We sell parts for small model aircraft and desktop robots, and our customers want a micro hobby servo motor to move control surfaces and light joints. We are a plastics moulder with a small assembly shop, and we want to build it ourselves.

1. Volume: 300,000 a year.
2. Output: 90° of commanded travel, 600°/s and 69 mN·m peak at stall on 5 V, with 23 mN·m held continuously. On 3.7 V it must still stall at 50 mN·m or more.
3. Supply: 3.7 to 5 V, drawing no more than 3.25 W. Control is by pulses of 500 to 2,500 µs from 3.3 V or 5 V hosts. The host's socket takes a three-pole plug of 1.25 mm pitch.
4. Mounting: customers' frames have an opening 21 × 10 mm, with two 1.6 mm screws 24 mm apart on its long centreline. There is 16 mm below the mounting face and 12 mm above it, output included. No part may be wider than 10 mm.
5. Mass: 4.3 g, the class it will be sold in.
6. Existing horns must fit: 28-tooth, 3.9 mm spline, socket 2.35 mm deep, foot 5.5 mm across, held by a 1.4 mm thread-forming screw.
7. Use is dry, but in humid summer air. No splash protection is needed.
8. Our service bench must be able to open it with one screwdriver and look at the drive, without the drive falling apart or the position setting being lost.
9. Works cost: US$3.00 at most, bought items included.
10. Our moulds place a hole within a circle of 0.11 mm and no closer. Assembly is by hand with small presses and soldering irons, with no fitting or shimming of single units.

The designer's answer:

**What the opening leaves room for**

The hard numbers are 69 mN·m at the output, 4.3 g, and an opening of 21 × 10 mm. At 600°/s the output turns at 100 rpm. A motor small enough for this case has to spin at tens of thousands, so I need a reduction of several hundred.

I take a bought 6 × 12 mm coreless motor and stand it upright. Floor 1.0, gap 0.15, motor 12 and deck 1.35 add up to 14.5 mm below the mounting face, where 16 is allowed. Lying down, it would need a crown gear to turn the drive upright. End to end with a 6 mm position sensor, and with two 1.1 mm walls, it would also take 20.2 mm of the 21 before the pinion on its nose.

The gears lie on top of the deck, with the sensor below it in line with the output. The board lies under the sensor.

**Five meshes on four axes**

The motor has a 13 Ω winding and runs at 45,000 rpm unloaded on 5 V, which is 1.06 mN·m per amp. The stages are 36:10, 32:9, 34:10, 27:9 and 21:8, together 343:1. At 90% a mesh the train passes 59% of the torque.

- With the controller holding the bridge to 4.3 V, the stall current is 4.3 / 13.4 = 0.32 A. The output gives 0.32 × 1.06 × 343 × 0.59 = 69 mN·m.
- On 3.7 V the same sum gives 59 mN·m.
- The capped free speed is 38,700 rpm at the motor, or 677°/s at the output. At 600°/s about 8 mN·m is left for load and friction.

A winding that used the whole 0.65 A of the supply would double the torque and strip the last mesh, so I leave that current unused.

Four meshes would be cheaper. If the last stays at 21:8, the other three need 5.1 each. A nine-tooth pinion then wants a 46-tooth wheel, which at module 0.24 is 11 mm across and wider than the servo may be.

Six axes in a row would span 20.5 mm between the end centres alone. I therefore fold the train: gears 2 and 4 run on one centre pin, and gear 3 runs loose on the output's own shaft. Three meshes share the same 4.4 mm centres.

**Teeth for moulded centres**

A 0.11 mm circle lets each centre distance wander by ±0.055 mm, and nylon swells in humid air. Nothing may be shimmed, so the room goes into the teeth: 0.07 to 0.08 mm of backlash and 0.09 mm at the tips. In the last mesh, closing the centres by 0.055 uses about 2 × 0.055 × tan 26° = 0.054 mm of its 0.08.

The cost is lost motion. The last mesh alone gives 0.08 / 3.19 rad, or 1.4°. With the other meshes and all bearing play I estimate about 4° at the output.

The last mesh carries 69 / 3.19 = 22 N. Over a 2.4 mm face at module 0.3 that is 30 MPa before the form factor. A form factor near one third gives about 90 MPa at the root, and plain nylon yields near 80 dry and 45 damp.

Steel would carry it. But gear 4 and the output gear hold about 170 mm³ between them, so steel adds about 1 g, and it costs more. I mould gear 4 in PA6-GF30, and gears 2 and 3 and the output gear in PBT-GF30. Plain nylon is kept for the motor's pinion and acetal for gear 1. A 25° pressure angle broadens the roots in the last two meshes.

Gear 4 is moulded solid and gated on its axis, so no weld line crosses a root. Its 0.95 mm bore is then drilled in a jig that nests on the teeth. That is the one extra operation on the gears, and it goes where the load is.

**Bearings and thrust**

All bearings are plain. The centre pin is 0.92 mm hardened steel, pressed 2.5 mm into the deck and held at its tip by the top cover. Taking 24 N at the middle of the last mesh, between supports 7.1 mm apart, the pin sees about 31 N·mm, or 400 MPa. Hardened 420 stainless, which yields above 1,000 MPa, carries that. The output's 3.95 mm journal runs in a 4.00 mm bore in the cover.

A push on the horn goes through gear 3 into a hub on the deck. A pull goes through the gear's press fit and a collar on the shaft into the deck's underside; should the press slip, the top cover stops the gear. The sensor has 0.3 mm of float, so it takes neither.

The sensor is a potentiometer without end stops. A magnet and a sensing chip would not wear, but the price aim favours the potentiometer.

**Case, board and lead**

The case is three ABS mouldings with every hole cored. Steel moulds pay at 300,000 a year. The middle case places the foot of every axis in one moulding. The top cover holds the centre pin's tip and the output's journal, and a peg sets it on the deck. Walls are 1.1 mm at the seam, 0.95 beside the board, and thin to about 0.75 beside the motor. The top cover is 9.0 mm wide, which leaves 0.8 mm of wall beside the 6.95 mm wheel of gear 3.

Three 1 × 16.5 mm screws run from the base through the deck and bite 2.4 mm into the top cover. Pegs locate both covers. The lower pegs are ribbed and hold that cover on when the screws are out.

The board, 10.9 × 6.6 × 0.8 mm, sits in a rebate and is soldered to the potentiometer's pins. A level shifter lets 3.3 V hosts drive it. The lead's three 0.6 mm cores leave through a 0.5 mm deep slot at the seam, which squeezes them. The motor's leads lie in a slack loop, and no wire crosses a moving joint.

**Putting it together, and opening it again**

1. Press both gear pins into the deck.
2. Push the motor up between three crush ribs with glue, because the ribs relax when the motor is hot. Press on its pinion.
3. Stand the output shaft on an anvil through the deck.
4. Drop on gears 2, 1, 3 and 4 with grease, and press the output gear onto the shaft.
5. Glue in the potentiometer, then fit and solder the board.
6. Press on the bottom cover, set on the top cover and drive the screws.

With the top cover off, the output gear overlaps gear 4, and gear 4 overlaps gears 1 and 3. Gear 3 in turn covers gear 2. Nothing lifts out, and the potentiometer stays keyed to the output.

**Check against the brief**

- Volume: to be tested on the assembly line. The moulded parts suit it.
- Torque: 59 mN·m on 3.7 V is met by calculation with a cold winding; one 50 K hotter gives only the 50 asked for. The 69 on 5 V rests on 90% a mesh and has no slack under the 4.3 V cap, so the cap must rise as the winding warms, which a 5 V supply allows for about the first 40 K, and both are to be tested. Holding 23 mN·m takes 0.107 A, which puts 0.15 W in the winding; the temperature is to be tested.
- Speed: 677°/s by calculation, with 8 mN·m left at 600°/s. Whether the greased train drags less than that is to be tested.
- Travel and pulses: to be tested with the firmware. Nothing mechanical limits the output.
- Power: met by calculation, 1.9 W at stall even with the full 5 V on the bridge. A reversal from full speed is the worst case: 8.6 / 13.4 = 0.64 A, and 0.64 × 4.3 = 2.8 W for a moment.
- Plug: met, with three poles at 1.25 mm pitch.
- Mounting: met. The body is 20.2 × 8.8 mm in the opening, 14.5 mm below the face and 10.3 above, and 9.0 at its widest, with 1.8 mm screw holes 24 mm apart. The lead leaves 7.8 mm below the face, so it clears a frame up to about 7 mm thick.
- Mass: missed. My sum is about 4.6 g, and the first lot must be weighed. It includes the 0.03 g that PBT-GF30 adds to gears 2 and 3 over nylon (66 mm³, each 0.4 mg heavier). The three case mouldings must shed the 0.3 g in thinner walls and in the solid parts round the motor and the potentiometer. How much each can give up has to be worked out, and whether they still fill and stay stiff enough has to be tested.
- Horn: met for spline (28 teeth, 3.9 mm), socket (2.35 mm of spline), screw (1.2 mm hole) and foot (5.5 mm). The cap over the centre pin starts 3.1 mm from the output axis, so a foot much over 6 mm would touch it. An arm that sweeps over the cap must start more than 0.35 mm above the foot's underside; the existing horns must be measured for that.
- Humid air: to be tested. At stall the teeth of gears 2 and 3 see about 50 MPa, and their PBT-GF30 holds well over 100, damp or dry; the trade-offs show what the weld lines may take from that. Gear 4 sees about 90, and damp PA6-GF30 breaks near 110. The 0.45 mm rim under its pinion's teeth isn't in that sum and has to be worked in.
- Service: met if the horn's screw takes the same driver as the case screws, which is still to be checked. Three of these free the top cover once the horn is off.
- Moulded centres: not shown yet, even with dry gears. The closest centres leave the last mesh 0.026 mm, and gear 4's bore, up to 0.02 mm off its teeth, takes 0.02 of that. The output gear's run-out must be added before the backlash is settled. In damp nylon, I estimate, the mesh of gears 2 and 3 would have almost no room left at the closest centres. In PBT-GF30 these two hardly swell, but the closest centres are still to be tested with damp gears, and so is how smoothly units with the widest centres run.
- Cost: not costed; parts and hand work must be priced before moulds are cut. Plastic gears, plain bearings, cored holes and the potentiometer serve it.

The trade-offs, some of them still open:

- The 4° of play is the largest. The controller can see it but can't remove it.
- At the widest centres I estimate a contact ratio below 1 in most meshes, so some units will run rough. The teeth must be made taller until one pair always carries, and their roots calculated again.
- The teeth of gears 2 and 3 reach an estimated 50 MPa or so at stall. Dry nylon would take that, but damp nylon yields near 45, so it would fail at stall in humid air. Both gears are therefore in PBT-GF30 like the output gear, which holds well over 100 MPa and hardly takes up water. Their three gates leave weld lines across the teeth; should a weld line halve the strength, little more than the 50 MPa is left. The output gear has three gates too, and about 90 MPa at its roots, but each gate stands behind a gap between teeth. That should put the weld lines up the middle of three teeth, clear of the root fillets; trial mouldings must show it. The glass may also wear gear 1's acetal pinion, the unhardened shaft that gear 3 runs on, and the teeth of gears 2 and 3 where they mesh in the same resin, so stall in humid air and that wear are still to be tested. Without the 4.3 V cap the output would give 80 mN·m and load these teeth by a sixth more. The cap is firmware still to be written, and there is no clutch or fuse.
- Stall puts 1.3 W in the motor. The controller must fall back to the continuous torque after about 2 s.
- The screw boss at the output end has just under 0.5 mm of wall where gear 3's pocket cuts it. Trial screws must show whether it splits.
- At stall the centre pin's tip presses its seat in the top cover with 18 / (0.92 × 0.57) = 34 MPa, near what ABS takes. A longer seat must be drawn, and wear there is to be tested.

**What holds up the moulds**

The model that follows still has the case that is 0.3 g too heavy, the short teeth, the unsettled backlash and the short seat for the centre pin's tip. These hold up its release, because putting them right alters moulds that would otherwise be cut wrong.

design.py (build123d, millimetres) builds the pieces and their assembly, and ends with product, the parts list, where each made piece names the folder of its shop programs. Its other words: bodies: what moves as one, the first standing still; joins: how the copies of a body hold; joints: a tree, each at 0 in the pose drawn; couples: gears, screws, belts and cables; cables: drawn only; order: each copy with the way it comes from, and how far; show: about six seconds of the product at work; beside: lies by the product; yearly: how many are made in a year; spec: the ratings, loads, sizes and flows of such a product; drives: what moves each axis; tolerances: datums, sizes and fits that matter, by piece.

FILE: design.py
"""Sub-micro position servo, 4.3 g: coreless motor, five spur meshes, potentiometer and control board in an ABS case."""

import math
from collections import namedtuple

from build123d import *


# Case
CASE_L, CASE_W, CASE_R, EDGE_R = 20.2, 8.8, 1.1, 0.45  # at the seam; the edge round the base
SEAM, DECK = 6.7, 14.5  # heights over the base
DECK_EDGE_R, SEAM_BREAK = 0.1, 0.08
WALL, FLOOR = 1.1, 1  # what the ABS mould fills with ease
DRAFT, CORE_DRAFT = 1, 0.6  # on the case; on core pins and the top cover
HOLE_X, HOLE_Y, FRONT_HOLE_X, HOLE_D, PEG_D = 9, 3.15, 2.5, 1.05, 1
BACK_HOLE_Y = 2.8  # the two corner screws stand 0.35 further in than the pegs, so that the melt closes round their core pins
SCREWS = [(FRONT_HOLE_X, -HOLE_Y), (HOLE_X, BACK_HOLE_Y), (-HOLE_X, BACK_HOLE_Y)]  # from the base, through the deck, into the top cover
PEGS = [(-HOLE_X, -HOLE_Y), (HOLE_X, -HOLE_Y)]  # they set both covers on the middle case
PEG_L, PEG_HOLE_DEPTH, PEG_RIBS, BOSS_R = 1, 1.3, 4, 1.5
NOTCH_W, NOTCH_H, NOTCH_IN, NOTCH_R, NOTCH_LIP = 2.2, 0.4, 0.95, 0.6, 0.25  # recesses for the screw heads; they reach NOTCH_IN past the screw
SCREW_D, SCREW_L, SCREW_PITCH, SCREW_HEAD_D, SCREW_HEAD_H = 1, 16.5, 0.32, 1.6, 0.3
SCREW_PILOT, PILOT_DEPTH = 0.8, 3
ROTOR_PRESS, PIN_PRESS, LEAD_IN = 0.02, 0.01, 0.15  # a knurl adds its height to PIN_PRESS
PLAY, RUN_PLAY = 0.05, 0.04  # in a seat and at the output's journal; on the steel pins and the shaft
END_PLAY, HEAD_ROOM = 0.05, 0.2  # at a thrust face, and where the tolerances of a stack add up

# Axes
OUTPUT_X, MAIN_CENTRES = -5.4, 4.4
FIRST_CENTRES, MOTOR_CENTRES = 4.1, 3.22  # gear 1 to the centre pin, and to the motor
OUTPUT_AT, CENTRE_AT, MOTOR_AT = (OUTPUT_X, 0), (OUTPUT_X + MAIN_CENTRES, 0), (5.95, -0.5)
TRAVEL, RATED_TORQUE, STALL_TORQUE = 90, 0.023, 0.069  # degrees, N m

# Gears: faces are heights over the deck
MESH_EFFICIENCY = 0.9
TIP_CLEARANCE = 0.09  # with the backlash, it keeps each mesh free at the closest centres and with damp nylon
ROOT_ROUND = 0.5  # in modules; the round root of a wheel reaches so high
# Steeper flanks broaden the roots of the finest teeth and of the most loaded ones
# The pinion's shift is in modules; it sets how pinion and wheel share the root stress
# The relief deepens the pinion's root, so that the corners of the wheel's tips clear it at the closest centres
Mesh = namedtuple("Mesh", "module pressure_angle pinion wheel pinion_tip wheel_tip centres shift backlash relief", defaults=[0])
MESHES = [
    Mesh(0.14, 22.5, 10, 36, 1.76, 5.16, MOTOR_CENTRES, 0.55, 0.07),
    Mesh(0.2, 20, 9, 32, 2.3, 6.6, FIRST_CENTRES, 0.4, 0.07, relief=0.02),
    Mesh(0.2, 20, 10, 34, 2.5, 6.95, MAIN_CENTRES, 0.35, 0.08, relief=0.03),
    Mesh(0.24, 25, 9, 27, 2.83, 6.85, MAIN_CENTRES, 0.7, 0.08),
    Mesh(0.3, 25, 8, 21, 3.15, 6.75, MAIN_CENTRES, 0.4, 0.08, relief=0.01),
]
RATIO = math.prod(mesh.wheel / mesh.pinion for mesh in MESHES)
THRUST_H, THRUST_D = 0.1, 1.6  # pads that bear on the ends of gears 1, 2 and 4
LOWEST = THRUST_H + END_PLAY
GEAR1_FACES, GEAR2_FACES, GEAR3_FACES = (1.2, 2.05), (LOWEST, 0.95), (1.15, 2.2)
GEAR4_FACES, OUTPUT_FACES, PINION_FACES = (2.4, 4), (4.2, 6.6), (0.25, 2.4)
GEAR4_TOP, GEAR4_RECESS_D, GEAR4_RECESS_H, GEAR4_ANGLE = OUTPUT_FACES[1], 5.2, 0.15, 165
GATES, GATE_RADIUS, GATE_POCKET_D, GATE_POCKET_H = 3, 1.7, 0.7, 0.35
OUTPUT_GATE_RADIUS, OUTPUT_GATE_ANGLE = 1.95, 180 / MESHES[4].wheel  # outside the thrust face, each behind a gap
DIMPLE_D, DIMPLE_H, DIMPLE_RADIUS, DIMPLE_ANGLE = 0.9, 0.1, 1.35, -77  # round gear 1's gate; the angle is from the case's +x
MARK_D, MARK_H, MARK_RADIUS = 0.9, 0.04, 2.2  # ejector marks on gears 2 and 3
FLANGE_D, FLANGE_RIM, FLANGE_H, PINION_LEAD_IN = 2, 0.4, 0.75, 0.1
COLLAR_D, COLLAR_H, JOURNAL_D, JOURNAL_TOP, OUTPUT_TOP = 4.25, 0.2, 3.95, 7.95, 10.3
SPLINE_D, SPLINE_TEETH, SPLINE_DEPTH, SPLINE_LEAD = 3.9, 28, 0.1, 0.25
TIP_RECESS_D, TIP_RECESS_H = 2.8, 0.05
HORN_HOLE_D, HORN_HOLE_DEPTH = 1.2, 3.3  # for a thread-forming horn screw of 1.4
DOME_D, DOME_H, DOME_END = 6.1, 1, 80  # raised deck under gear 3; its rim ends so many degrees from +x
DOME_CORE_D, HUB_D = 4.6, 2.6
GEAR4_BORE, GEAR4_PLAY = 0.95, 0.03  # the largest stock drill that leaves a sound rim under the pinion's teeth
CENTRE_PIN_D, CENTRE_PIN_L, CENTRE_PIN_TOP, CENTRE_PIN_R = GEAR4_BORE - GEAR4_PLAY, 10, 7.5, 0.2
FIRST_PIN_D, FIRST_PIN_L, FIRST_PIN_TOP, FIRST_PIN_R = 0.8, 3.3, 1.95, 0.1
KNURL_TEETH, KNURL_H, KNURL_R = 10, 0.04, 0.08

# Motor
MOTOR_D, MOTOR_L, MOTOR_OHMS, MOTOR_RPM = 6, 12, 13, 45000
VOLTS, DRIVE_VOLTS, BRIDGE_OHMS = 5, 4.3, 0.4  # the highest supply; the most that the controller passes on; the bridge with the lead
MOTOR_SHAFT_D, MOTOR_SHAFT_L, NOSE_D, NOSE_H, OPENING_D = 0.7, 4.3, 2.2, 0.75, 3.4
ROOF = DECK - WALL
MOTOR_FACE = DECK + FIRST_PIN_TOP - FIRST_PIN_L  # the deck over the motor is as thick as the seat of gear 1's pin is deep
MOTOR_END = MOTOR_FACE - MOTOR_L
CAP_STEP_X, CAP_STEP_H, MOTOR_LEAD_Y = -1.5, 0.6, 0.8  # the two leads leave sideways, from a step in the end cap
MOTOR_ROOM, MOTOR_SEAT, MOTOR_RIBS, RIB_R, RIB_CRUSH, RIB_LEAD = 0.02, 3.5, 3, 0.3, 0.045, 1

# Potentiometer and its shaft
POT_D, POT_FLAT, POT_H, ROTOR_D, WIPER_D = 6, 2.6, 2.4, 2.2, 4.2
POT_PIN_D, POT_PIN_PITCH, POT_PIN_Y, POT_PIN_PROUD = 0.4, 1.2, -2.15, 0.4
POT_FLOAT = 0.3  # under the shaft's collar, and at each face of the wiper: more than the output's end play, so no thrust reaches the sensor
SHAFT_D, SHAFT_FLAT, SHAFT_COLLAR_D, SHAFT_COLLAR_H, SHAFT_CHAMFER = 1, 0.2, 2, 0.5, 0.1
KEY_DEPTH, KEY_ROUND = 2.2, 0.7  # how far it stands in the output gear; where it bends most, at the mouth, it stays round
SHAFT_COLLAR_Z = POT_H + POT_FLOAT
POT_BOTTOM = ROOF - END_PLAY - SHAFT_COLLAR_H - SHAFT_COLLAR_Z
POT_TOP = POT_BOTTOM + POT_H
SHAFT_L = DECK + OUTPUT_FACES[0] + KEY_DEPTH - POT_BOTTOM
LOWER_FLAT_L, UPPER_FLAT_L = POT_H, KEY_DEPTH - KEY_ROUND + HEAD_ROOM

# Control board and wiring
BOARD_X0, BOARD_X1, BOARD_W, BOARD_T, BOARD_Z = -8.5, 2.4, 6.6, 0.8, SEAM + HEAD_ROOM / 2
BOARD_ROOM, BOARD_LAP = 0.15, 0.25  # in its rebate; how far three corners lie on the bosses
WIRE_D, WIRE_LOOP = 0.35, 2.3
LEAD_D, LEAD_GRIP, LEAD_FLARE = 0.6, 0.5, 20  # the seam squeezes the three cores to LEAD_GRIP
LEAD_PAD_X, LEAD_PAD_PITCH, PAD_HOLE = -6.3, 1, 0.6
LEAD_PADS = [(LEAD_PAD_X, k * LEAD_PAD_PITCH) for k in (-1, 0, 1)]  # ground, supply, pulse
POT_PADS = [(OUTPUT_X + k * POT_PIN_PITCH, POT_PIN_Y) for k in (-1, 0, 1)]  # ground, wiper, supply
MOTOR_PADS = [(-0.8, -0.75), (0.8, -0.75)]
POT_PIN_L = POT_BOTTOM - BOARD_Z + POT_PIN_PROUD
PLUG_L, PLUG_W, PLUG_H, PLUG_PITCH = 4, 5.5, 3.2, 1.25  # 1.25 pitch three-pole crimp housing
PLUG_AT, LEAD_TURNS_X = (-4.5, 7.5), 4

# Top cover: heights over the deck
COVER_L, COVER_W = CASE_L, 9  # flat-sided; 0.1 a side wider than the case's seam, so that the wall beside gear 3 fills
COVER_ROOM, TURRET_ROOM, LID = GEAR4_FACES[1] + 1.5 * HEAD_ROOM, OUTPUT_FACES[1] + HEAD_ROOM - END_PLAY, 1.05
TURRET_TOP, TURRET_R = TURRET_ROOM + LID, 0.3  # it stays under the spline's shoulder, on which the horn stops
GEAR_ROOM, SIDE_ROOM = 0.2, 0.18  # round the wheels' tips; round gear 3, which comes nearest to the sides
COVER_BOSS_R, JOURNAL_LEAD_IN, SEAT_LEAD_IN = 1.25, 0.3, 0.08
PIN_CAP_D, PIN_CAP_TOP = 2.6, 8.3
COVER_PEG_D, COVER_PEG_L, SLOT_PEG_W = 0.96, 0.7, 0.7
EAR_SPAN, EAR_W, EAR_T, EAR_R, EAR_HOLES, EAR_HOLE_D = 28, 6, 1.5, 1.5, 24, 1.8
COVER_LIES_AT, COVER_LIES_TURNED = (-5, 18), 142
SCREWS_LIE_AT, SCREWS_LIE_APART = (15, -6), 2

UP = (Align.CENTER, Align.CENTER, Align.MIN)
DOWN = (Align.CENTER, Align.CENTER, Align.MAX)
SLOPE, CORE_SLOPE = (math.tan(math.radians(angle)) for angle in (DRAFT, CORE_DRAFT))
INNER_L, INNER_W = CASE_L - 2 * WALL, CASE_W - 2 * WALL


def polar(radius, degrees, centre=(0, 0)):
    return (centre[0] + radius * math.cos(math.radians(degrees)), centre[1] + radius * math.sin(math.radians(degrees)))


def bearing(a, b):
    return math.degrees(math.atan2(b[1] - a[1], b[0] - a[0]))


def first_gear_place():
    """Gear 1 stands behind the line from the centre pin to the motor, at its centre distance from both."""
    span = math.dist(CENTRE_AT, MOTOR_AT)
    swing = math.acos((FIRST_CENTRES**2 + span**2 - MOTOR_CENTRES**2) / (2 * FIRST_CENTRES * span))
    return polar(FIRST_CENTRES, bearing(CENTRE_AT, MOTOR_AT) + math.degrees(swing), CENTRE_AT)


FIRST_AT = first_gear_place()
AXES = [MOTOR_AT, FIRST_AT, CENTRE_AT, OUTPUT_AT, CENTRE_AT, OUTPUT_AT]  # in the order of the power
# The top cover's pockets: axis, radius at the top face of the widest gear in each, that face's height, and the ceiling
GEAR1_POCKET = (FIRST_AT, MESHES[0].wheel_tip / 2 + GEAR_ROOM, GEAR1_FACES[1], COVER_ROOM)
GEAR4_POCKET = (CENTRE_AT, MESHES[3].wheel_tip / 2 + GEAR_ROOM, GEAR4_FACES[1], COVER_ROOM)
TURRET_POCKETS = [
    (OUTPUT_AT, MESHES[2].wheel_tip / 2 + SIDE_ROOM, GEAR3_FACES[1], TURRET_ROOM),
    (CENTRE_AT, MESHES[4].pinion_tip / 2 + GEAR_ROOM, GEAR4_TOP, TURRET_ROOM),
]


def blocked_torque(volts):
    """N m at a blocked output, with so many volts on the bridge."""
    per_amp = VOLTS / (MOTOR_RPM * math.pi / 30)
    return per_amp * volts / (MOTOR_OHMS + BRIDGE_OHMS) * RATIO * MESH_EFFICIENCY ** len(MESHES)


def meshed(angle, teeth, at, mate_teeth, mate_at):
    """The angle at which the mate offers a gap to this gear's teeth."""
    line = bearing(at, mate_at)
    return line + 180 + 180 / mate_teeth - (angle - line) * teeth / mate_teeth


def train_angles():
    angles = {4: GEAR4_ANGLE, 5: meshed(GEAR4_ANGLE, MESHES[4].pinion, AXES[4], MESHES[4].wheel, AXES[5])}
    for k in (3, 2, 1, 0):
        angles[k] = meshed(angles[k + 1], MESHES[k].wheel, AXES[k + 1], MESHES[k].pinion, AXES[k]) % 360
    return angles


ANGLES = train_angles()


def involute(angle):
    return math.tan(angle) - angle


def toothed(mesh, teeth, shift, tip_d, root_d, root_round=0):
    """Outline of an involute spur gear with a tooth on +x and fully round roots."""
    module, backlash, alpha, pitch = mesh.module, mesh.backlash, math.radians(mesh.pressure_angle), 360 / teeth
    base, root, tip = module * teeth / 2 * math.cos(alpha), root_d / 2, tip_d / 2
    at_base = (math.pi / 2 + 2 * shift * math.tan(alpha) - backlash / 2 / module) / teeth + involute(alpha)
    start = max(base, root + root_round * module)
    flank = [(r, math.degrees(at_base - involute(math.acos(base / r)))) for r in (start + (tip - start) * (k / 4) ** 1.5 for k in range(5))]
    foot, land = flank[0][1], flank[-1][1]
    with BuildSketch(mode=Mode.PRIVATE) as outline:
        with BuildLine():
            for middle in (k * pitch for k in range(teeth)):
                for side in (-1, 1):
                    Spline([polar(r, middle + side * half) for r, half in flank])
                ThreePointArc(polar(tip, middle - land), polar(tip, middle), polar(tip, middle + land))
                ThreePointArc(polar(start, middle + foot), polar(root, middle + pitch / 2), polar(start, middle + pitch - foot))
        make_face()
    return outline.sketch


def root_against(mesh, mate_tip):
    return 2 * (mesh.centres - TIP_CLEARANCE) - mate_tip


def pinion_outline(mesh):
    return toothed(mesh, mesh.pinion, mesh.shift, mesh.pinion_tip, root_against(mesh, mesh.wheel_tip) - 2 * mesh.relief)


def wheel_outline(mesh):
    """The wheel takes the profile shift that closes the centre distance."""
    alpha, teeth = math.radians(mesh.pressure_angle), mesh.pinion + mesh.wheel
    working = math.acos(mesh.module * teeth / 2 * math.cos(alpha) / mesh.centres)
    shift = (involute(working) - involute(alpha)) * teeth / 2 / math.tan(alpha) - mesh.shift
    return toothed(mesh, mesh.wheel, shift, mesh.wheel_tip, root_against(mesh, mesh.pinion_tip), ROOT_ROUND)


def d_section(undersize=0.0):
    """The shaft's section at its flats, which look toward +x."""
    with BuildSketch(mode=Mode.PRIVATE) as section:
        Circle((SHAFT_D - undersize) / 2)
        with Locations((SHAFT_D / 2 - SHAFT_FLAT - undersize / 2, 0)):
            Rectangle(SHAFT_D, SHAFT_D, align=(Align.MIN, Align.CENTER), mode=Mode.SUBTRACT)
    return section.sketch


def knurl(d, teeth=KNURL_TEETH):
    """Straight ridges that stand out of a round of this diameter."""
    with BuildSketch(mode=Mode.PRIVATE) as ridges:
        with PolarLocations(d / 2 + KNURL_H - KNURL_R, teeth):
            RegularPolygon(KNURL_R, 4)
    return ridges.sketch


def lead_in(at, z, d, into, size=LEAD_IN):
    """Chamfers the mouth of an upright hole in the part that is being built; into is 1 if the hole runs up from z, -1 if down."""
    with Locations(Plane((*at, z), z_dir=(0, 0, into))):
        Cone(d / 2 + size, d / 2, size, align=UP, mode=Mode.SUBTRACT)


def room_outline():
    """The inside of the case at the seam, less the bosses."""
    with BuildSketch(mode=Mode.PRIVATE) as room:
        Rectangle(INNER_L, INNER_W)
        with Locations(SCREWS + PEGS):
            Circle(BOSS_R, mode=Mode.SUBTRACT)
    return room.sketch


def potentiometer_outline(oversize=0.0):
    """Round, with a flat that keys it in its seat."""
    with BuildSketch(mode=Mode.PRIVATE) as outline:
        Circle((POT_D + oversize) / 2)
        with Locations((POT_FLAT + oversize / 2, 0)):
            Rectangle(POT_D, POT_D, align=(Align.MIN, Align.CENTER), mode=Mode.SUBTRACT)
    return outline.sketch


def board_outline(oversize=0.0):
    """Three corners are cut back, and lap the bosses."""
    with BuildSketch(mode=Mode.PRIVATE) as outline:
        with Locations(((BOARD_X0 + BOARD_X1) / 2, 0)):
            Rectangle(BOARD_X1 - BOARD_X0 + 2 * oversize, BOARD_W + 2 * oversize)
        with Locations(SCREWS + PEGS):
            Circle(BOSS_R - BOARD_LAP - oversize, mode=Mode.SUBTRACT)
    return outline.sketch


def screw_ways(narrow_z):
    """Cores the screws' ways in the part that is being built. They are widest at the seam, where their pins stand."""
    depth = abs(narrow_z - SEAM)
    with Locations(*(Plane((*at, SEAM), z_dir=(0, 0, narrow_z - SEAM)) for at in SCREWS)):
        Cone(HOLE_D / 2 + CORE_SLOPE * depth, HOLE_D / 2, depth, align=UP, mode=Mode.SUBTRACT)


def make_middle_case():
    with BuildPart() as case:
        with BuildSketch(Plane.XY.offset(SEAM)):
            RectangleRounded(CASE_L, CASE_W, CASE_R)
        extrude(amount=DECK - SEAM, taper=DRAFT)
        fillet(case.edges().group_by(Axis.Z)[-1], DECK_EDGE_R)

        # Bay between the motor's cradle and the end wall, with a rebate for the board in its mouth
        with BuildSketch(Plane.XY.offset(SEAM)):
            add(room_outline())
            with Locations(MOTOR_AT):
                Circle(MOTOR_D / 2 + WALL, mode=Mode.SUBTRACT)
            with Locations((BOARD_X1, 0)):
                Rectangle(CASE_L, CASE_W, align=(Align.MIN, Align.CENTER), mode=Mode.SUBTRACT)
        extrude(amount=ROOF - SEAM, taper=DRAFT, mode=Mode.SUBTRACT)
        with BuildSketch(Plane.XY.offset(SEAM)):
            add(board_outline(BOARD_ROOM))
        extrude(amount=BOARD_Z + BOARD_T - SEAM, mode=Mode.SUBTRACT)

        # Seat of the potentiometer and the way up to it; the seat's inner wall carries the centre pin
        seat_end = CENTRE_AT[0] + CENTRE_PIN_D / 2 + WALL
        with BuildSketch(Plane.XY.offset(ROOF)):
            with Locations((seat_end, 0)):
                Rectangle(seat_end + INNER_L / 2, INNER_W, align=(Align.MAX, Align.CENTER))
        extrude(amount=POT_BOTTOM - ROOF, taper=DRAFT)
        with BuildSketch(Plane.XY.offset(POT_TOP)):
            with Locations(OUTPUT_AT):
                add(potentiometer_outline(PLAY))
        extrude(amount=-POT_H, mode=Mode.SUBTRACT)
        with Locations((*OUTPUT_AT, SEAM)):
            Cone(POT_D / 2 + PLAY + SLOPE * (POT_BOTTOM - SEAM), POT_D / 2 + PLAY, POT_BOTTOM - SEAM, align=UP, mode=Mode.SUBTRACT)
        with Locations((*OUTPUT_AT, POT_TOP)):
            Cylinder(WIPER_D / 2, ROOF - POT_TOP, align=UP, mode=Mode.SUBTRACT)

        bore_r, grip_r, depth = MOTOR_D / 2 + MOTOR_ROOM, MOTOR_D / 2 - RIB_CRUSH, MOTOR_FACE - SEAM
        with Locations((*MOTOR_AT, SEAM)):
            Cone(bore_r + SLOPE * (depth - MOTOR_SEAT), bore_r, depth - MOTOR_SEAT, align=UP, mode=Mode.SUBTRACT)
            Cylinder(bore_r, depth, align=UP, mode=Mode.SUBTRACT)
            Cylinder(OPENING_D / 2, DECK - SEAM, align=UP, mode=Mode.SUBTRACT)
            with PolarLocations(grip_r + RIB_R, MOTOR_RIBS, start_angle=bearing(MOTOR_AT, FIRST_AT)):
                Cylinder(RIB_R, depth, align=UP)
            Cone(bore_r + MOTOR_ROOM, grip_r - RIB_CRUSH, RIB_LEAD, align=UP, mode=Mode.SUBTRACT)

        # Raised deck, the shaft's hub and gear 1's thrust pad, all cut back for gear 2
        with BuildSketch(Plane.XY.offset(DECK)):
            with Locations(OUTPUT_AT):
                Circle(DOME_D / 2)
            with Locations(CENTRE_AT):
                Circle(math.dist(CENTRE_AT, polar(DOME_D / 2, DOME_END, OUTPUT_AT)), mode=Mode.SUBTRACT)
            with Locations(OUTPUT_AT):
                Circle(DOME_CORE_D / 2)
        extrude(amount=DOME_H)
        with Locations((*OUTPUT_AT, DECK)):
            Cylinder(HUB_D / 2, GEAR3_FACES[0] - END_PLAY, align=UP)
        with Locations((*FIRST_AT, DECK)):
            Cylinder(THRUST_D / 2, THRUST_H, align=UP)
        with Locations((*CENTRE_AT, DECK)):
            Cylinder(MESHES[1].wheel_tip / 2 + GEAR_ROOM, GEAR3_FACES[0], align=UP, mode=Mode.SUBTRACT)
            Cylinder(THRUST_D / 2, THRUST_H, align=UP)

        # The shaft's bearing: a push on the output passes through gear 3 into the hub, a pull through the collar into the roof
        with Locations((*OUTPUT_AT, ROOF)):
            Cylinder((SHAFT_D + RUN_PLAY) / 2, WALL + GEAR3_FACES[0], align=UP, mode=Mode.SUBTRACT)
        lead_in(OUTPUT_AT, ROOF, SHAFT_D + RUN_PLAY, 1)

        # Seats of the two gear pins; gear 1's pin stops on the wall of the motor's cradle
        for at, d, depth in ((CENTRE_AT, CENTRE_PIN_D, CENTRE_PIN_L - CENTRE_PIN_TOP), (FIRST_AT, FIRST_PIN_D, FIRST_PIN_L - FIRST_PIN_TOP)):
            with Locations((*at, DECK - depth)):
                Cylinder((d - PIN_PRESS) / 2, depth + THRUST_H, align=UP, mode=Mode.SUBTRACT)

        # Ways for the screws, and holes for the pegs of both covers
        screw_ways(DECK)
        with Locations(*((*at, z) for at in PEGS for z in (SEAM, DECK - PEG_HOLE_DEPTH))):
            Cylinder(PEG_D / 2, PEG_HOLE_DEPTH, align=UP, mode=Mode.SUBTRACT)
    return case.part


def lead_slot():
    """The three cores lie flat in it. Its sides slope, and gather them as the cover closes."""
    with BuildPart(mode=Mode.PRIVATE) as slot:
        with BuildSketch(Plane.XY.offset(SEAM - LEAD_GRIP)):
            with Locations((-CASE_L / 2, 0)):
                Rectangle(3 * WALL, 3 * LEAD_D)
        extrude(amount=LEAD_GRIP, taper=-LEAD_FLARE)
    return slot.part


def make_bottom_cover():
    with BuildPart() as cover:
        with BuildSketch(Plane.XY.offset(SEAM)):
            RectangleRounded(CASE_L, CASE_W, CASE_R)
        extrude(amount=-SEAM, taper=DRAFT)
        fillet(cover.edges().group_by(Axis.Z)[0], EDGE_R)
        chamfer(cover.edges().group_by(Axis.Z)[-1], SEAM_BREAK)

        # The bosses keep the board in its rebate, and the floor keeps the motor up
        with BuildSketch(Plane.XY.offset(SEAM)):
            add(room_outline())
        extrude(amount=FLOOR - SEAM, taper=DRAFT, mode=Mode.SUBTRACT)
        with Locations((*MOTOR_AT, FLOOR)):
            Cone(MOTOR_D / 2 + PLAY, MOTOR_D / 2 + PLAY + SLOPE * (SEAM - FLOOR), SEAM - FLOOR, align=UP, mode=Mode.SUBTRACT)

        # Slot that grips the lead
        add(lead_slot(), mode=Mode.SUBTRACT)

        # A recess with sloping sides for each screw's head
        with BuildSketch(Plane.XY.offset(NOTCH_H)):
            with Locations((FRONT_HOLE_X, -CASE_W / 2)):
                RectangleRounded(NOTCH_W - NOTCH_LIP, CASE_W - 2 * (HOLE_Y - NOTCH_IN), NOTCH_R)
            with GridLocations(CASE_L, 0, 2, 1), Locations((0, CASE_W / 2)):
                RectangleRounded(CASE_L - 2 * (HOLE_X - NOTCH_IN), CASE_W - 2 * (BACK_HOLE_Y - NOTCH_IN), NOTCH_R)
        extrude(amount=-NOTCH_H, taper=-math.degrees(math.atan2(NOTCH_LIP, NOTCH_H)), mode=Mode.SUBTRACT)
        screw_ways(NOTCH_H)

        # Ribbed pegs keep it on while the screws are out
        with Locations(*((*at, SEAM) for at in PEGS)):
            Cylinder((PEG_D + PIN_PRESS) / 2, PEG_L, align=UP)
        chamfer(cover.edges().group_by(Axis.Z)[-1], 2 * LEAD_IN, LEAD_IN)
        with BuildSketch(Plane.XY.offset(SEAM)):
            with Locations(PEGS):
                add(knurl(PEG_D, PEG_RIBS))
        extrude(amount=PEG_L - 3 * LEAD_IN)
    return cover.part


def drums(pockets, more=0.0, edge_r=0.0):
    """A drafted drum for each pocket, and so much more to the side and above."""
    with BuildPart(mode=Mode.PRIVATE) as part:
        for at, radius, face, ceiling in pockets:
            foot, height = radius + more + CORE_SLOPE * face, ceiling + more
            with BuildPart() as drum:
                with Locations(at):
                    Cone(foot, foot - CORE_SLOPE * height, height, align=UP)
                if edge_r:
                    fillet(drum.edges().group_by(Axis.Z)[-1], edge_r)
    return part.part


def make_top_cover():
    # Origin on the deck
    with BuildPart() as cover:
        Box(COVER_L, COVER_W, COVER_ROOM + LID, align=UP)
        add(drums(TURRET_POCKETS, LID, TURRET_R))
        with BuildSketch():
            RectangleRounded(COVER_L, COVER_W, CASE_R)
        extrude(amount=TURRET_TOP, taper=CORE_DRAFT, mode=Mode.INTERSECT)
        with BuildSketch():
            RectangleRounded(EAR_SPAN, EAR_W, EAR_R)
            with GridLocations(EAR_HOLES, 0, 2, 1):
                Circle(EAR_HOLE_D / 2, mode=Mode.SUBTRACT)
        extrude(amount=EAR_T)

        # Room for the wheels, less a boss for each screw; the post that keeps gear 1 down is cut back by gear 4's pocket
        with BuildSketch():
            RectangleRounded(COVER_L - 2 * WALL, COVER_W - 2 * WALL, CASE_R + BOSS_R)
            with Locations(SCREWS):
                Circle(COVER_BOSS_R, mode=Mode.SUBTRACT)
        extrude(amount=COVER_ROOM, taper=CORE_DRAFT, mode=Mode.SUBTRACT)
        add(drums([GEAR1_POCKET]), mode=Mode.SUBTRACT)
        with BuildSketch(Plane.XY.offset(COVER_ROOM)):
            with Locations(FIRST_AT):
                Circle(THRUST_D / 2)
        extrude(amount=GEAR1_FACES[1] + HEAD_ROOM - END_PLAY - COVER_ROOM, taper=DRAFT)
        add(drums([GEAR4_POCKET, *TURRET_POCKETS]), mode=Mode.SUBTRACT)

        # Bearing of the output, and the centre pin's seat in the full thickness of the lid
        with Locations((*OUTPUT_AT, TURRET_ROOM)):
            Cylinder((JOURNAL_D + PLAY) / 2, LID, align=UP, mode=Mode.SUBTRACT)
        lead_in(OUTPUT_AT, TURRET_ROOM, JOURNAL_D + PLAY, 1, JOURNAL_LEAD_IN)
        seat = TURRET_ROOM - THRUST_H
        with Locations((*CENTRE_AT, TURRET_TOP)):
            Cylinder(PIN_CAP_D / 2, PIN_CAP_TOP - TURRET_TOP, align=UP)
        fillet(cover.edges().group_by(Axis.Z)[-1], TURRET_R)
        with Locations((*CENTRE_AT, seat)):
            Cylinder(THRUST_D / 2, THRUST_H, align=UP)
            Cylinder((CENTRE_PIN_D + PIN_PRESS) / 2, CENTRE_PIN_TOP + HEAD_ROOM - seat, align=UP, mode=Mode.SUBTRACT)
        lead_in(CENTRE_AT, seat, CENTRE_PIN_D + PIN_PRESS, 1, SEAT_LEAD_IN)

        # The ribbed peg by the output sets it on the deck without play. The far one only clocks it: its flats leave the length free to shrink.
        with Locations(PEGS):
            Cylinder(COVER_PEG_D / 2, COVER_PEG_L, align=DOWN)
        chamfer(cover.edges().group_by(Axis.Z)[0], LEAD_IN)
        with BuildSketch():
            with Locations(PEGS):
                add(knurl(COVER_PEG_D, PEG_RIBS))
        extrude(amount=2 * LEAD_IN - COVER_PEG_L)
        with Locations(PEGS[1]), GridLocations(SLOT_PEG_W + PEG_D, 0, 2, 1):
            Box(PEG_D, 2 * PEG_D, COVER_PEG_L, align=DOWN, mode=Mode.SUBTRACT)

        # The three screws draw it down
        with Locations(SCREWS):
            Cylinder(SCREW_PILOT / 2, PILOT_DEPTH, align=UP, mode=Mode.SUBTRACT)
        for at in SCREWS:
            lead_in(at, 0, SCREW_PILOT, 1, (SCREW_D - SCREW_PILOT) / 2)
    return cover.part


def compound_gear(stage, faces, height, bore):
    """Adds wheel and pinion in one piece to the part that is being built, from the wheel's flat face up."""
    extrude(wheel_outline(MESHES[stage - 1]), faces[1] - faces[0], dir=(0, 0, 1))
    extrude(pinion_outline(MESHES[stage]), height, dir=(0, 0, 1))
    Hole(bore / 2)


def gate_pockets(radius=GATE_RADIUS, start=0):
    """They keep the gates' marks off what the wheel's flat face passes"""
    with PolarLocations(radius, GATES, start_angle=start):
        Cone(GATE_POCKET_D / 2 + GATE_POCKET_H / 2, GATE_POCKET_D / 2, GATE_POCKET_H, align=UP, mode=Mode.SUBTRACT)


def ejector_marks(faces):
    with Locations((0, 0, faces[1] - faces[0])), PolarLocations(MARK_RADIUS, GATES, start_angle=180 / GATES):
        Cylinder(MARK_D / 2, MARK_H, align=DOWN, mode=Mode.SUBTRACT)


DIMPLE_AT = polar(DIMPLE_RADIUS, ANGLES[1] - DIMPLE_ANGLE)  # on gear 1, which is fitted upside down


def make_gear_1():
    with BuildPart() as gear:
        compound_gear(1, GEAR1_FACES, GEAR1_FACES[1] - LOWEST, FIRST_PIN_D + RUN_PLAY)
        with Locations(DIMPLE_AT):
            Cone(DIMPLE_D / 2, DIMPLE_D / 2 - DIMPLE_H, DIMPLE_H, align=UP, mode=Mode.SUBTRACT)
    return gear.part


def make_gear_2():
    with BuildPart() as gear:
        compound_gear(2, GEAR2_FACES, GEAR4_FACES[0] - END_PLAY - GEAR2_FACES[0], CENTRE_PIN_D + RUN_PLAY)
        gate_pockets()
        ejector_marks(GEAR2_FACES)
    return gear.part


def make_gear_3():
    # The end of its pinion is the output's thrust face
    with BuildPart() as gear:
        compound_gear(3, GEAR3_FACES, OUTPUT_FACES[0] - END_PLAY - GEAR3_FACES[0], SHAFT_D + RUN_PLAY)
        gate_pockets()
        ejector_marks(GEAR3_FACES)
    return gear.part


def make_gear_4():
    height = GEAR4_TOP - GEAR4_FACES[0]
    with BuildPart() as gear:
        compound_gear(4, GEAR4_FACES, height, GEAR4_BORE)
        with BuildSketch(Plane.XY.offset(GEAR4_FACES[1] - GEAR4_FACES[0])):
            Circle(GEAR4_RECESS_D / 2)
            add(pinion_outline(MESHES[4]), mode=Mode.SUBTRACT)
        extrude(amount=GEAR4_RECESS_H, dir=(0, 0, -1), mode=Mode.SUBTRACT)
        lead_in((0, 0), height, GEAR4_BORE, -1)
    return gear.part


def make_motor_pinion():
    with BuildPart() as pinion:
        extrude(pinion_outline(MESHES[0]), PINION_FACES[1] - PINION_FACES[0], dir=(0, 0, 1))
        Cylinder(FLANGE_D / 2, FLANGE_RIM, align=UP)
        with Locations((0, 0, FLANGE_RIM)):
            Cone(FLANGE_D / 2, MESHES[0].pinion_tip / 2 + 0.02, FLANGE_H - FLANGE_RIM, align=UP)
        Hole((MOTOR_SHAFT_D - PIN_PRESS) / 2)
        lead_in((0, 0), 0, MOTOR_SHAFT_D - PIN_PRESS, 1, PINION_LEAD_IN)
    return pinion.part


def make_output_gear():
    wheel, journal, top = (z - OUTPUT_FACES[0] for z in (OUTPUT_FACES[1], JOURNAL_TOP, OUTPUT_TOP))
    with BuildPart() as gear:
        with BuildSketch(Plane.XY.offset(journal)):
            with BuildLine():
                Spline([polar(SPLINE_D / 2 - SPLINE_DEPTH * (k % 2), k * 180 / SPLINE_TEETH) for k in range(2 * SPLINE_TEETH)], periodic=True)
            make_face()
        extrude(amount=top - journal)
        with BuildSketch(Plane.XZ):
            Polygon((SPLINE_D / 2 - SPLINE_LEAD, top), (SPLINE_D / 2 + SPLINE_LEAD / 2, top - 2 * SPLINE_LEAD), (SPLINE_D / 2 + SPLINE_LEAD / 2, top), align=None)
        revolve(axis=Axis.Z, mode=Mode.SUBTRACT)
        extrude(wheel_outline(MESHES[4]), wheel, dir=(0, 0, 1))
        Cylinder(COLLAR_D / 2, wheel + COLLAR_H, align=UP)
        Cylinder(JOURNAL_D / 2, journal, align=UP)
        with Locations((0, 0, top)):
            CounterBoreHole(HORN_HOLE_D / 2, TIP_RECESS_D / 2, TIP_RECESS_H, HORN_HOLE_DEPTH)
        lead_in((0, 0), top - TIP_RECESS_H, HORN_HOLE_D, -1)
        gate_pockets(OUTPUT_GATE_RADIUS, OUTPUT_GATE_ANGLE)

        # Socket for the shaft; two crush ribs on its flat take the play out of the key
        with BuildSketch():
            add(d_section(PIN_PRESS))
            with Locations((SHAFT_D / 2 - SHAFT_FLAT - KNURL_H + KNURL_R, 0)), GridLocations(0, SHAFT_D / 2, 1, 2):
                RegularPolygon(KNURL_R, 4, mode=Mode.SUBTRACT)
        extrude(amount=KEY_DEPTH, mode=Mode.SUBTRACT)
        Cylinder((SHAFT_D - PIN_PRESS) / 2, KEY_ROUND, align=UP, mode=Mode.SUBTRACT)
        lead_in((0, 0), 0, SHAFT_D - PIN_PRESS, 1)
    return gear.part


def make_potentiometer_shaft():
    # The flats key it to the wiper's rotor and to the output gear
    with BuildPart() as shaft:
        Cylinder(SHAFT_D / 2, SHAFT_L, align=UP)
        chamfer(shaft.edges().filter_by(GeomType.CIRCLE), SHAFT_CHAMFER)
        with Locations((0, 0, SHAFT_COLLAR_Z)):
            Cylinder(SHAFT_COLLAR_D / 2, SHAFT_COLLAR_H, align=UP)
        for z, length in ((0, LOWER_FLAT_L), (SHAFT_L - UPPER_FLAT_L, UPPER_FLAT_L)):
            with Locations((SHAFT_D / 2 - SHAFT_FLAT, 0, z)):
                Box(SHAFT_D, SHAFT_D, length, align=(Align.MIN, Align.CENTER, Align.MIN), mode=Mode.SUBTRACT)
    return shaft.part


def make_potentiometer_body():
    with BuildPart() as body:
        extrude(potentiometer_outline(), POT_H, dir=(0, 0, 1))
        chamfer(body.edges().group_by(Axis.Z)[-1], 2 * LEAD_IN)
        Hole((ROTOR_D + PLAY) / 2)
        with Locations((0, 0, POT_H / 2)):
            Cylinder(WIPER_D / 2 + PLAY, POT_H / 4 + 2 * POT_FLOAT, mode=Mode.SUBTRACT)
    return body.part


def make_potentiometer_pin():
    with BuildPart() as pin:
        Cylinder(POT_PIN_D / 2, POT_PIN_L, align=DOWN)
        chamfer(pin.edges().group_by(Axis.Z)[0], POT_PIN_D / 4)
    return pin.part


def make_potentiometer_rotor():
    with BuildPart() as rotor:
        Cylinder(ROTOR_D / 2, LOWER_FLAT_L - HEAD_ROOM, align=UP)
        with Locations((0, 0, POT_H / 2)):
            Cylinder(WIPER_D / 2, POT_H / 4)
        extrude(d_section(ROTOR_PRESS), POT_H, dir=(0, 0, 1), mode=Mode.SUBTRACT)
    return rotor.part


def make_motor_can():
    with BuildPart() as can:
        Cylinder(MOTOR_D / 2, MOTOR_L, align=DOWN)
        fillet(can.edges().group_by(Axis.Z)[-1], 0.4)
        Cylinder(NOSE_D / 2, NOSE_H, align=UP)
        fillet(can.edges().group_by(Axis.Z)[-1], 0.15)
        with Locations((0, 0, NOSE_H)):
            CounterBoreHole((MOTOR_SHAFT_D + PLAY) / 2, NOSE_D / 2 - 0.35, 0.1, MOTOR_L - 1.5)
        with Locations((CAP_STEP_X, 0, -MOTOR_L)):
            Box(MOTOR_D, MOTOR_D, CAP_STEP_H, align=(Align.MAX, Align.CENTER, Align.MIN), mode=Mode.SUBTRACT)
    return can.part


def make_motor_shaft():
    with BuildPart() as shaft:
        with Locations((0, 0, MOTOR_SHAFT_L)):
            Cylinder(MOTOR_SHAFT_D / 2, MOTOR_SHAFT_L + MOTOR_L - 3, align=DOWN)
        fillet(shaft.edges().group_by(Axis.Z)[-1], 0.25)

        # Knurl under the pinion's flange
        with BuildSketch(Plane.XY.offset(DECK + PINION_FACES[0] + PINION_LEAD_IN - MOTOR_FACE)):
            add(knurl(MOTOR_SHAFT_D))
        extrude(amount=FLANGE_H - PINION_LEAD_IN)
    return shaft.part


def gear_pin(d, length, foot, end_r):
    with BuildPart() as pin:
        Cylinder(d / 2, length, align=UP)
        fillet(pin.edges().filter_by(GeomType.CIRCLE), end_r)

        # Straight knurl on the foot that stands in the deck
        with BuildSketch(Plane.XY.offset(d / 3)):
            add(knurl(d))
        extrude(amount=foot - d / 3)
    return pin.part


def make_centre_pin():
    return gear_pin(CENTRE_PIN_D, CENTRE_PIN_L, CENTRE_PIN_L - CENTRE_PIN_TOP, CENTRE_PIN_R)


def make_first_gear_pin():
    return gear_pin(FIRST_PIN_D, FIRST_PIN_L, FIRST_PIN_L - FIRST_PIN_TOP, FIRST_PIN_R)


def make_case_screw():
    with BuildPart() as screw:
        Cylinder(SCREW_D / 2, SCREW_L, align=DOWN)
        chamfer(screw.edges().group_by(Axis.Z)[0], 0.2)
        Cylinder(SCREW_HEAD_D / 2, SCREW_HEAD_H, align=UP)
        fillet(screw.edges().group_by(Axis.Z)[-1], 0.1)
        with Locations((0, 0, SCREW_HEAD_H)), PolarLocations(0, 2, angular_range=180):
            Box(SCREW_D, SCREW_D / 4, SCREW_HEAD_H - 0.05, align=DOWN, mode=Mode.SUBTRACT)
    return screw.part


def make_control_board():
    with BuildPart() as board:
        with BuildSketch():
            add(board_outline())
            with Locations(POT_PADS):
                Circle(PAD_HOLE / 2, mode=Mode.SUBTRACT)
        extrude(amount=BOARD_T)
    return board.part


def make_plug():
    """The cores enter at x = 0; two ribs key it in the host's socket."""
    with BuildPart() as plug:
        Box(PLUG_L, PLUG_W - 1.2, PLUG_H, align=(Align.MIN, Align.CENTER, Align.MIN))
        with Locations((0, 0, PLUG_H / 2)):
            Box(0.8, PLUG_W, PLUG_H, align=(Align.MIN, Align.CENTER, Align.CENTER))
        with Locations((PLUG_L / 2, 0, PLUG_H)), GridLocations(0, PLUG_W - 1.2, 1, 2):
            Box(PLUG_L, 0.6, 0.8, align=DOWN)
        with Locations((PLUG_L, 0, PLUG_H / 2)), GridLocations(0, PLUG_PITCH, 1, 3):
            Box(PLUG_L, 0.5, 0.7, mode=Mode.SUBTRACT)
    return plug.part


def on_axis(k, height):
    return Location((*AXES[k], DECK + height), (0, 0, ANGLES[k]))


BEHIND = Location((*COVER_LIES_AT, 0), (0, 0, COVER_LIES_TURNED))
COVER_LEANS = math.atan2(COVER_PEG_L, COVER_W / 2 + HOLE_Y - COVER_PEG_D / 2 + LEAD_IN)
LEANING = Location((0, 0, COVER_W / 2 * math.sin(COVER_LEANS)), (-math.degrees(COVER_LEANS), 0, 0))
TURNED_OVER = Rot(180, 0, 0)


def lying_screw(k):
    lean = math.degrees(math.asin((SCREW_HEAD_D - SCREW_D) / 2 / SCREW_L))
    beside = Location((SCREWS_LIE_AT[0], SCREWS_LIE_AT[1] - k * SCREWS_LIE_APART, SCREW_HEAD_D / 2), (0, 90 - lean, 0))
    return BEHIND * beside

if __name__ == "__main__":
    screw, pin = make_case_screw(), make_potentiometer_pin()
    assembly = Compound(children=[
        Location((0, 0, 0)) * make_middle_case(),  # Middle case-1
        Location((0, 0, 0)) * make_bottom_cover(),  # Bottom cover-1
        Location((*CENTRE_AT, DECK + CENTRE_PIN_TOP - CENTRE_PIN_L)) * make_centre_pin(),  # Centre pin-1
        Location((*FIRST_AT, DECK + FIRST_PIN_TOP - FIRST_PIN_L)) * make_first_gear_pin(),  # First gear pin-1
        Location((*MOTOR_AT, MOTOR_FACE)) * make_motor_can(),  # Motor can-1
        Location((*MOTOR_AT, MOTOR_FACE)) * make_motor_shaft(),  # Motor shaft-1
        on_axis(0, PINION_FACES[0]) * make_motor_pinion(),  # Motor pinion-1
        on_axis(1, GEAR1_FACES[1]) * TURNED_OVER * make_gear_1(),  # First gear-1
        on_axis(2, GEAR2_FACES[0]) * make_gear_2(),  # Second gear-1
        on_axis(3, GEAR3_FACES[0]) * make_gear_3(),  # Third gear-1
        on_axis(4, GEAR4_FACES[0]) * make_gear_4(),  # Fourth gear-1
        on_axis(5, OUTPUT_FACES[0]) * make_output_gear(),  # Output gear-1
        on_axis(5, POT_BOTTOM - DECK) * make_potentiometer_shaft(),  # Potentiometer shaft-1
        on_axis(5, POT_BOTTOM - DECK) * make_potentiometer_rotor(),  # Potentiometer rotor-1
        Location((*OUTPUT_AT, POT_BOTTOM)) * make_potentiometer_body(),  # Potentiometer body-1
        *[Location((*at, POT_BOTTOM)) * pin for at in POT_PADS],  # Potentiometer pin
        Location((0, 0, BOARD_Z)) * make_control_board(),  # Control board-1
        *[lying_screw(k) * screw for k in range(len(SCREWS))],  # Case screw
        Location((*PLUG_AT, 0), (0, 0, 180)) * make_plug(),  # Plug-1
        BEHIND * LEANING * make_top_cover(),  # Top cover-1
    ])

MOTOR = f"coreless DC motor 6 x 12, knurled shaft 0.7, side leads, {VOLTS} V, {MOTOR_OHMS} ohm, {MOTOR_RPM} rpm"
POTENTIOMETER = "rotary potentiometer 6 x 2.4, 5k linear, endless, floating hollow D rotor, long solder pins"
BLACK, WHITE = "#141414 plastic", "#ecebe6 plastic"
GEAR_BODIES = ["motor rotor", "first gear", "second gear", "third gear", "fourth gear", "output"]
GEAR_COPIES = ["Motor pinion-1", "First gear-1", "Second gear-1", "Third gear-1", "Fourth gear-1", "Output gear-1"]
X, Y, Z = [1, 0, 0], [0, 1, 0], [0, 0, 1]
BACK_X, BACK_Z = [-1, 0, 0], [0, 0, -1]
SCREW_COPIES = [f"Case screw-{k + 1}" for k in range(len(SCREWS))]
PIN_COPIES = [f"Potentiometer pin-{k + 1}" for k in range(len(POT_PADS))]
# The moulds' core pins are corrected until seats and bearings hold these bands, and axes and pegs lie within this circle of their places.
# The places are measured from the centre pin's seat, which four of the five meshes share; the motor's bore keeps the same circle from gear 1's pin too.
CLOSE_BAND, RUN_BAND, MOTOR_BAND, AXIS_ZONE = [-0.035, 0.03], [-0.03, 0.035], [-0.04, 0.04], 0.11
JOURNAL_BAND, BEARING_BAND = [-0.048, 0.024], [-0.024, 0.048]  # the output's journal, and its bore in the top cover
DRILLED_BAND, DRILLED_ZONE = [0, 0.03], 0.04  # gear 4's bore, which the jig centres on the teeth
WIRE_COLOURS = ["#5a3218 plastic", "#c0281e plastic", "#e8861c plastic"]  # ground, supply, signal


def cable(d, colour, *stations):
    return {"d": d, "finish": colour, "through": [["case", list(at), way] for at, way in stations]}


def held_bore(at, z, band=CLOSE_BAND):
    return {"at": [*at, z], "size": band}


def held_axis(at, z, band=CLOSE_BAND):
    return {**held_bore(at, z, band), "position": AXIS_ZONE}


def lead_core(k):
    """Flat from its pad and out through the slot; it turns along the back of the case, and down into the plug."""
    (x, y), spread, bend = LEAD_PADS[k], k - 1, 3.05 * LEAD_D
    middle, low, wall, behind = SEAM - LEAD_GRIP / 2, PLUG_H / 2, (WALL - CASE_L) / 2, CASE_W / 2 + 3 * LEAD_D
    under, flat, half_twist = middle - 2 * LEAD_D, behind + spread * LEAD_D, polar(spread * LEAD_D, 45)
    return cable(LEAD_D, WIRE_COLOURS[k], ((x, y, BOARD_Z - LEAD_D / 2), BACK_X), ((wall, spread * LEAD_D, middle), BACK_X),
                 ((wall - bend, behind - LEAD_D - bend, under - spread * LEAD_D), Y), ((wall, behind - LEAD_D, under - spread * LEAD_D), X),
                 ((wall / 2, behind - LEAD_D + half_twist[0], middle - half_twist[1]), X), ((0, flat, middle), X), ((LEAD_TURNS_X, flat, middle), X),
                 ((LEAD_TURNS_X + (middle - low) / 2, flat, (middle + low) / 2), BACK_Z), ((LEAD_TURNS_X, flat, low), BACK_X),
                 ((PLUG_AT[0], PLUG_AT[1] + spread * PLUG_PITCH, low), BACK_X))


def motor_lead(k):
    """It lies in a slack loop in the bottom cover."""
    (x, y), side, z = MOTOR_PADS[k], MOTOR_AT[1] + (2 * k - 1) * MOTOR_LEAD_Y, MOTOR_END + CAP_STEP_H / 2
    return cable(WIRE_D, ("#c0281e plastic", "#1e46b4 plastic")[k], ((MOTOR_AT[0] + CAP_STEP_X, side, z), BACK_X), ((x, side, z), BACK_X),
                 ((x - WIRE_LOOP, side, z + WIRE_LOOP * 0.7), Z), ((x, y, BOARD_Z), Z))


product = {
    "name": "Sub-micro robot servo, 4.3 g, with its top cover taken off",
    "yearly": 300000,
    "pieces": {
        "Middle case": {"folder": "middle_case", "material": "ABS", "finish": BLACK},
        "Bottom cover": {"folder": "bottom_cover", "material": "ABS", "finish": BLACK},
        "Top cover": {"folder": "top_cover", "material": "ABS", "finish": BLACK},
        "Motor pinion": {"folder": "motor_pinion", "material": "PA6", "finish": WHITE},
        "First gear": {"folder": "first_gear", "material": "acetal (POM)", "finish": WHITE},
        "Second gear": {"folder": "second_gear", "material": "PBT-GF30", "finish": WHITE},
        "Third gear": {"folder": "third_gear", "material": "PBT-GF30", "finish": WHITE},
        "Fourth gear": {"folder": "fourth_gear", "material": "PA6-GF30", "finish": BLACK},
        "Output gear": {"folder": "output_gear", "material": "PBT-GF30", "finish": WHITE},
        "Potentiometer shaft": {"folder": "potentiometer_shaft", "material": "stainless steel 303", "finish": "steel"},
        "Control board": {"folder": "control_board", "material": "FR4", "finish": "green"},
        "Centre pin": {"bought": "gear pin 0.92 h6 x 10, knurled foot, round ends, hardened and ground", "material": "stainless steel 420", "finish": "steel", "grams": 0.05},
        "First gear pin": {"bought": "gear pin 0.8 h6 x 3.3, knurled foot, round ends, hardened and ground", "material": "stainless steel 420", "finish": "steel", "grams": 0.01},
        "Motor can": {"bought": MOTOR, "material": "steel, nickel plated", "finish": "nickel", "grams": 1.36},
        "Motor shaft": {"bought": MOTOR, "material": "stainless steel", "finish": "steel", "grams": 0.04},
        "Potentiometer body": {"bought": POTENTIOMETER, "material": "PA6-GF30", "finish": "#2f7d4a plastic", "grams": 0.18},
        "Potentiometer rotor": {"bought": POTENTIOMETER, "material": "acetal (POM)", "finish": WHITE, "grams": 0.03},
        "Potentiometer pin": {"bought": POTENTIOMETER, "material": "brass, tinned", "finish": "tin", "grams": 0.004},
        "Case screw": {"bought": "thread-forming micro screw 1 x 16.5, thin pan head, cross recess", "material": "steel", "finish": "blackened steel", "grams": 0.1,
                       "threads": [{"male": True, "d": SCREW_D, "pitch": -SCREW_PITCH, "from": [0, 0, 0], "to": [0, 0, -SCREW_L]}]},
        "Plug": {"bought": "three-pole crimp plug, 1.25 pitch, keyed, 1 A", "material": "PA6", "finish": WHITE, "grams": 0.08},
    },
    "tolerances": {
        "Middle case": {"datums": [[0, HOLE_Y, DECK], *([*at, DECK - WALL / 2] for at in (CENTRE_AT, OUTPUT_AT))],
                        "features": [held_bore(CENTRE_AT, DECK - WALL / 2), held_axis(OUTPUT_AT, DECK, RUN_BAND), held_axis(FIRST_AT, DECK - WALL / 2),
                                     held_axis(MOTOR_AT, MOTOR_FACE - RIB_LEAD, MOTOR_BAND), *(held_axis(at, DECK - PEG_L / 2) for at in PEGS)]},
        "Top cover": {"datums": [[0, (COVER_W - LID) / 2, 0], *([*at, TURRET_TOP - LID / 2] for at in (CENTRE_AT, OUTPUT_AT))],
                      "features": [held_bore(CENTRE_AT, TURRET_TOP - LID / 2), held_axis(OUTPUT_AT, TURRET_TOP - LID / 2, BEARING_BAND),
                                   *({"at": [*polar(COVER_PEG_D / 2, 60, at), -COVER_PEG_L / 2], "position": AXIS_ZONE} for at in PEGS)]},
        "Motor pinion": {"features": [held_bore((0, 0), FLANGE_RIM)]},
        **{copy.removesuffix("-1"): {"features": [held_bore((0, 0), KEY_ROUND / 2, RUN_BAND)]} for copy in GEAR_COPIES[1:-2]},
        "Fourth gear": {"features": [{**held_bore((0, 0), KEY_ROUND / 2, DRILLED_BAND), "position": DRILLED_ZONE}]},
        "Output gear": {"features": [held_bore((0, 0), KEY_ROUND / 2), held_bore((JOURNAL_D / 2, 0), TURRET_TOP - LID / 2 - OUTPUT_FACES[0], JOURNAL_BAND)]},
    },
    "bodies": {
        "case": ["Middle case-1"],
        "output": ["Output gear-1", "Potentiometer shaft-1", "Potentiometer rotor-1"],
        "fourth gear": ["Fourth gear-1"],
        "third gear": ["Third gear-1"],
        "second gear": ["Second gear-1"],
        "first gear": ["First gear-1"],
        "motor rotor": ["Motor shaft-1", "Motor pinion-1"],
    },
    "joins": [
        ["Centre pin-1", "Middle case-1", "press"],
        ["First gear pin-1", "Middle case-1", "press"],
        ["Motor can-1", "Middle case-1", "press"],
        ["Motor can-1", "Middle case-1", "glue"],  # in the gaps between the ribs, which relax when the can is hot
        ["Potentiometer body-1", "Middle case-1", "glue"],
        *[["Control board-1", copy, "solder"] for copy in PIN_COPIES],
        ["Bottom cover-1", "Middle case-1", "press"],  # by its pegs alone while the screws are out; in use the screws clamp both covers
        ["Motor pinion-1", "Motor shaft-1", "press"],
        ["Potentiometer rotor-1", "Potentiometer shaft-1", "press"],
        ["Output gear-1", "Potentiometer shaft-1", "press"],
    ],
    # The range is the controller's; nothing stops the output from being turned right round. Teeth and bores are greased.
    "joints": [
        {"name": "output", "type": "hinge", "on": "case", "moves": "output", "at": [*OUTPUT_AT, DECK], "axis": Z, "range": [-TRAVEL / 2, TRAVEL / 2]},
        *[{"name": body, "type": "hinge", "on": "case", "moves": body, "at": [*at, DECK], "axis": Z} for body, at in zip(GEAR_BODIES[:-1], AXES)],
    ],
    "couples": [
        {"follows": GEAR_BODIES[k], "drive": GEAR_BODIES[k + 1], "ratio": -MESHES[k].wheel / MESHES[k].pinion, "between": GEAR_COPIES[k:k + 2]}
        for k in reversed(range(len(MESHES)))
    ],
    # The winding gives 0.059 N m at the output on 3.7 V and 0.08 on 5 V; the controller holds it to DRIVE_VOLTS, which give the peak.
    "drives": [{"joint": "output", "by": ["Motor can-1", "Motor shaft-1"], "rated": RATED_TORQUE, "peak": STALL_TORQUE, "speed": 600, "brake": False}],
    # One rail: 3.7 to 5 V from the host, 0.38 A at stall, by the plug (1 A) and the red and brown cores (32 AWG) to J1.
    # Pulse of 500 to 2500 us, 1.8 to 5 V high: orange core to J1, and through R1 and the level shifter Q5 to the controller's timer.
    # Motor: H-bridge Q1 to Q4 (1.7 A) to the pads M1, which take the motor's own two leads.
    # Angle sensor: the potentiometer's three pins stand in the holes RV1; the wiper goes to the controller's ADC.
    # There is no brake and no stop button: the host cuts the supply.
    "cables": [*map(lead_core, range(3)), *map(motor_lead, range(2))],
    "beside": ["Top cover-1", *SCREW_COPIES],
    "order": [
        {"put": ["Middle case-1"]},
        {"put": ["Centre pin-1", "First gear pin-1"], "from": Z, "travel": 6},
        {"put": ["Motor can-1", "Motor shaft-1"], "from": BACK_Z, "travel": 14},
        {"put": ["Motor pinion-1"], "from": Z, "travel": 8},
        # The shaft stands on an anvil until the output gear is pressed on; the potentiometer comes after that
        {"put": ["Potentiometer shaft-1"], "from": BACK_Z, "travel": 16},
        *[{"put": [gear], "from": Z, "travel": 14 + 3 * k} for k, gear in enumerate(("Second gear-1", "First gear-1", "Third gear-1", "Fourth gear-1", "Output gear-1"))],
        {"put": ["Potentiometer body-1", "Potentiometer rotor-1", *PIN_COPIES], "from": BACK_Z, "travel": 20},
        # The board brings the lead, and drops into its rebate; the three pins and the motor's two leads are soldered on its open side
        {"put": ["Control board-1"], "from": BACK_Z, "travel": 20},
        {"put": ["Bottom cover-1"], "from": BACK_Z, "travel": 28},
        {"put": ["Plug-1"], "from": Z, "travel": 15},  # it comes crimped to the lead
        {"put": ["Top cover-1"], "from": Z, "travel": 45},
        {"put": SCREW_COPIES, "from": Z, "travel": 15},
    ],
    "show": [
        {"move": {"output": TRAVEL / 2}, "seconds": 1.5},
        {"move": {"output": -TRAVEL / 2}, "seconds": 3},
        {"move": {"output": 0}, "seconds": 1.5},
    ],
    "spec": {"grams": 4.3, "volts": VOLTS, "watts": 3.25, "loads": [{"joint": "output", "newton_metres": round(blocked_torque(VOLTS), 3)}]},
}
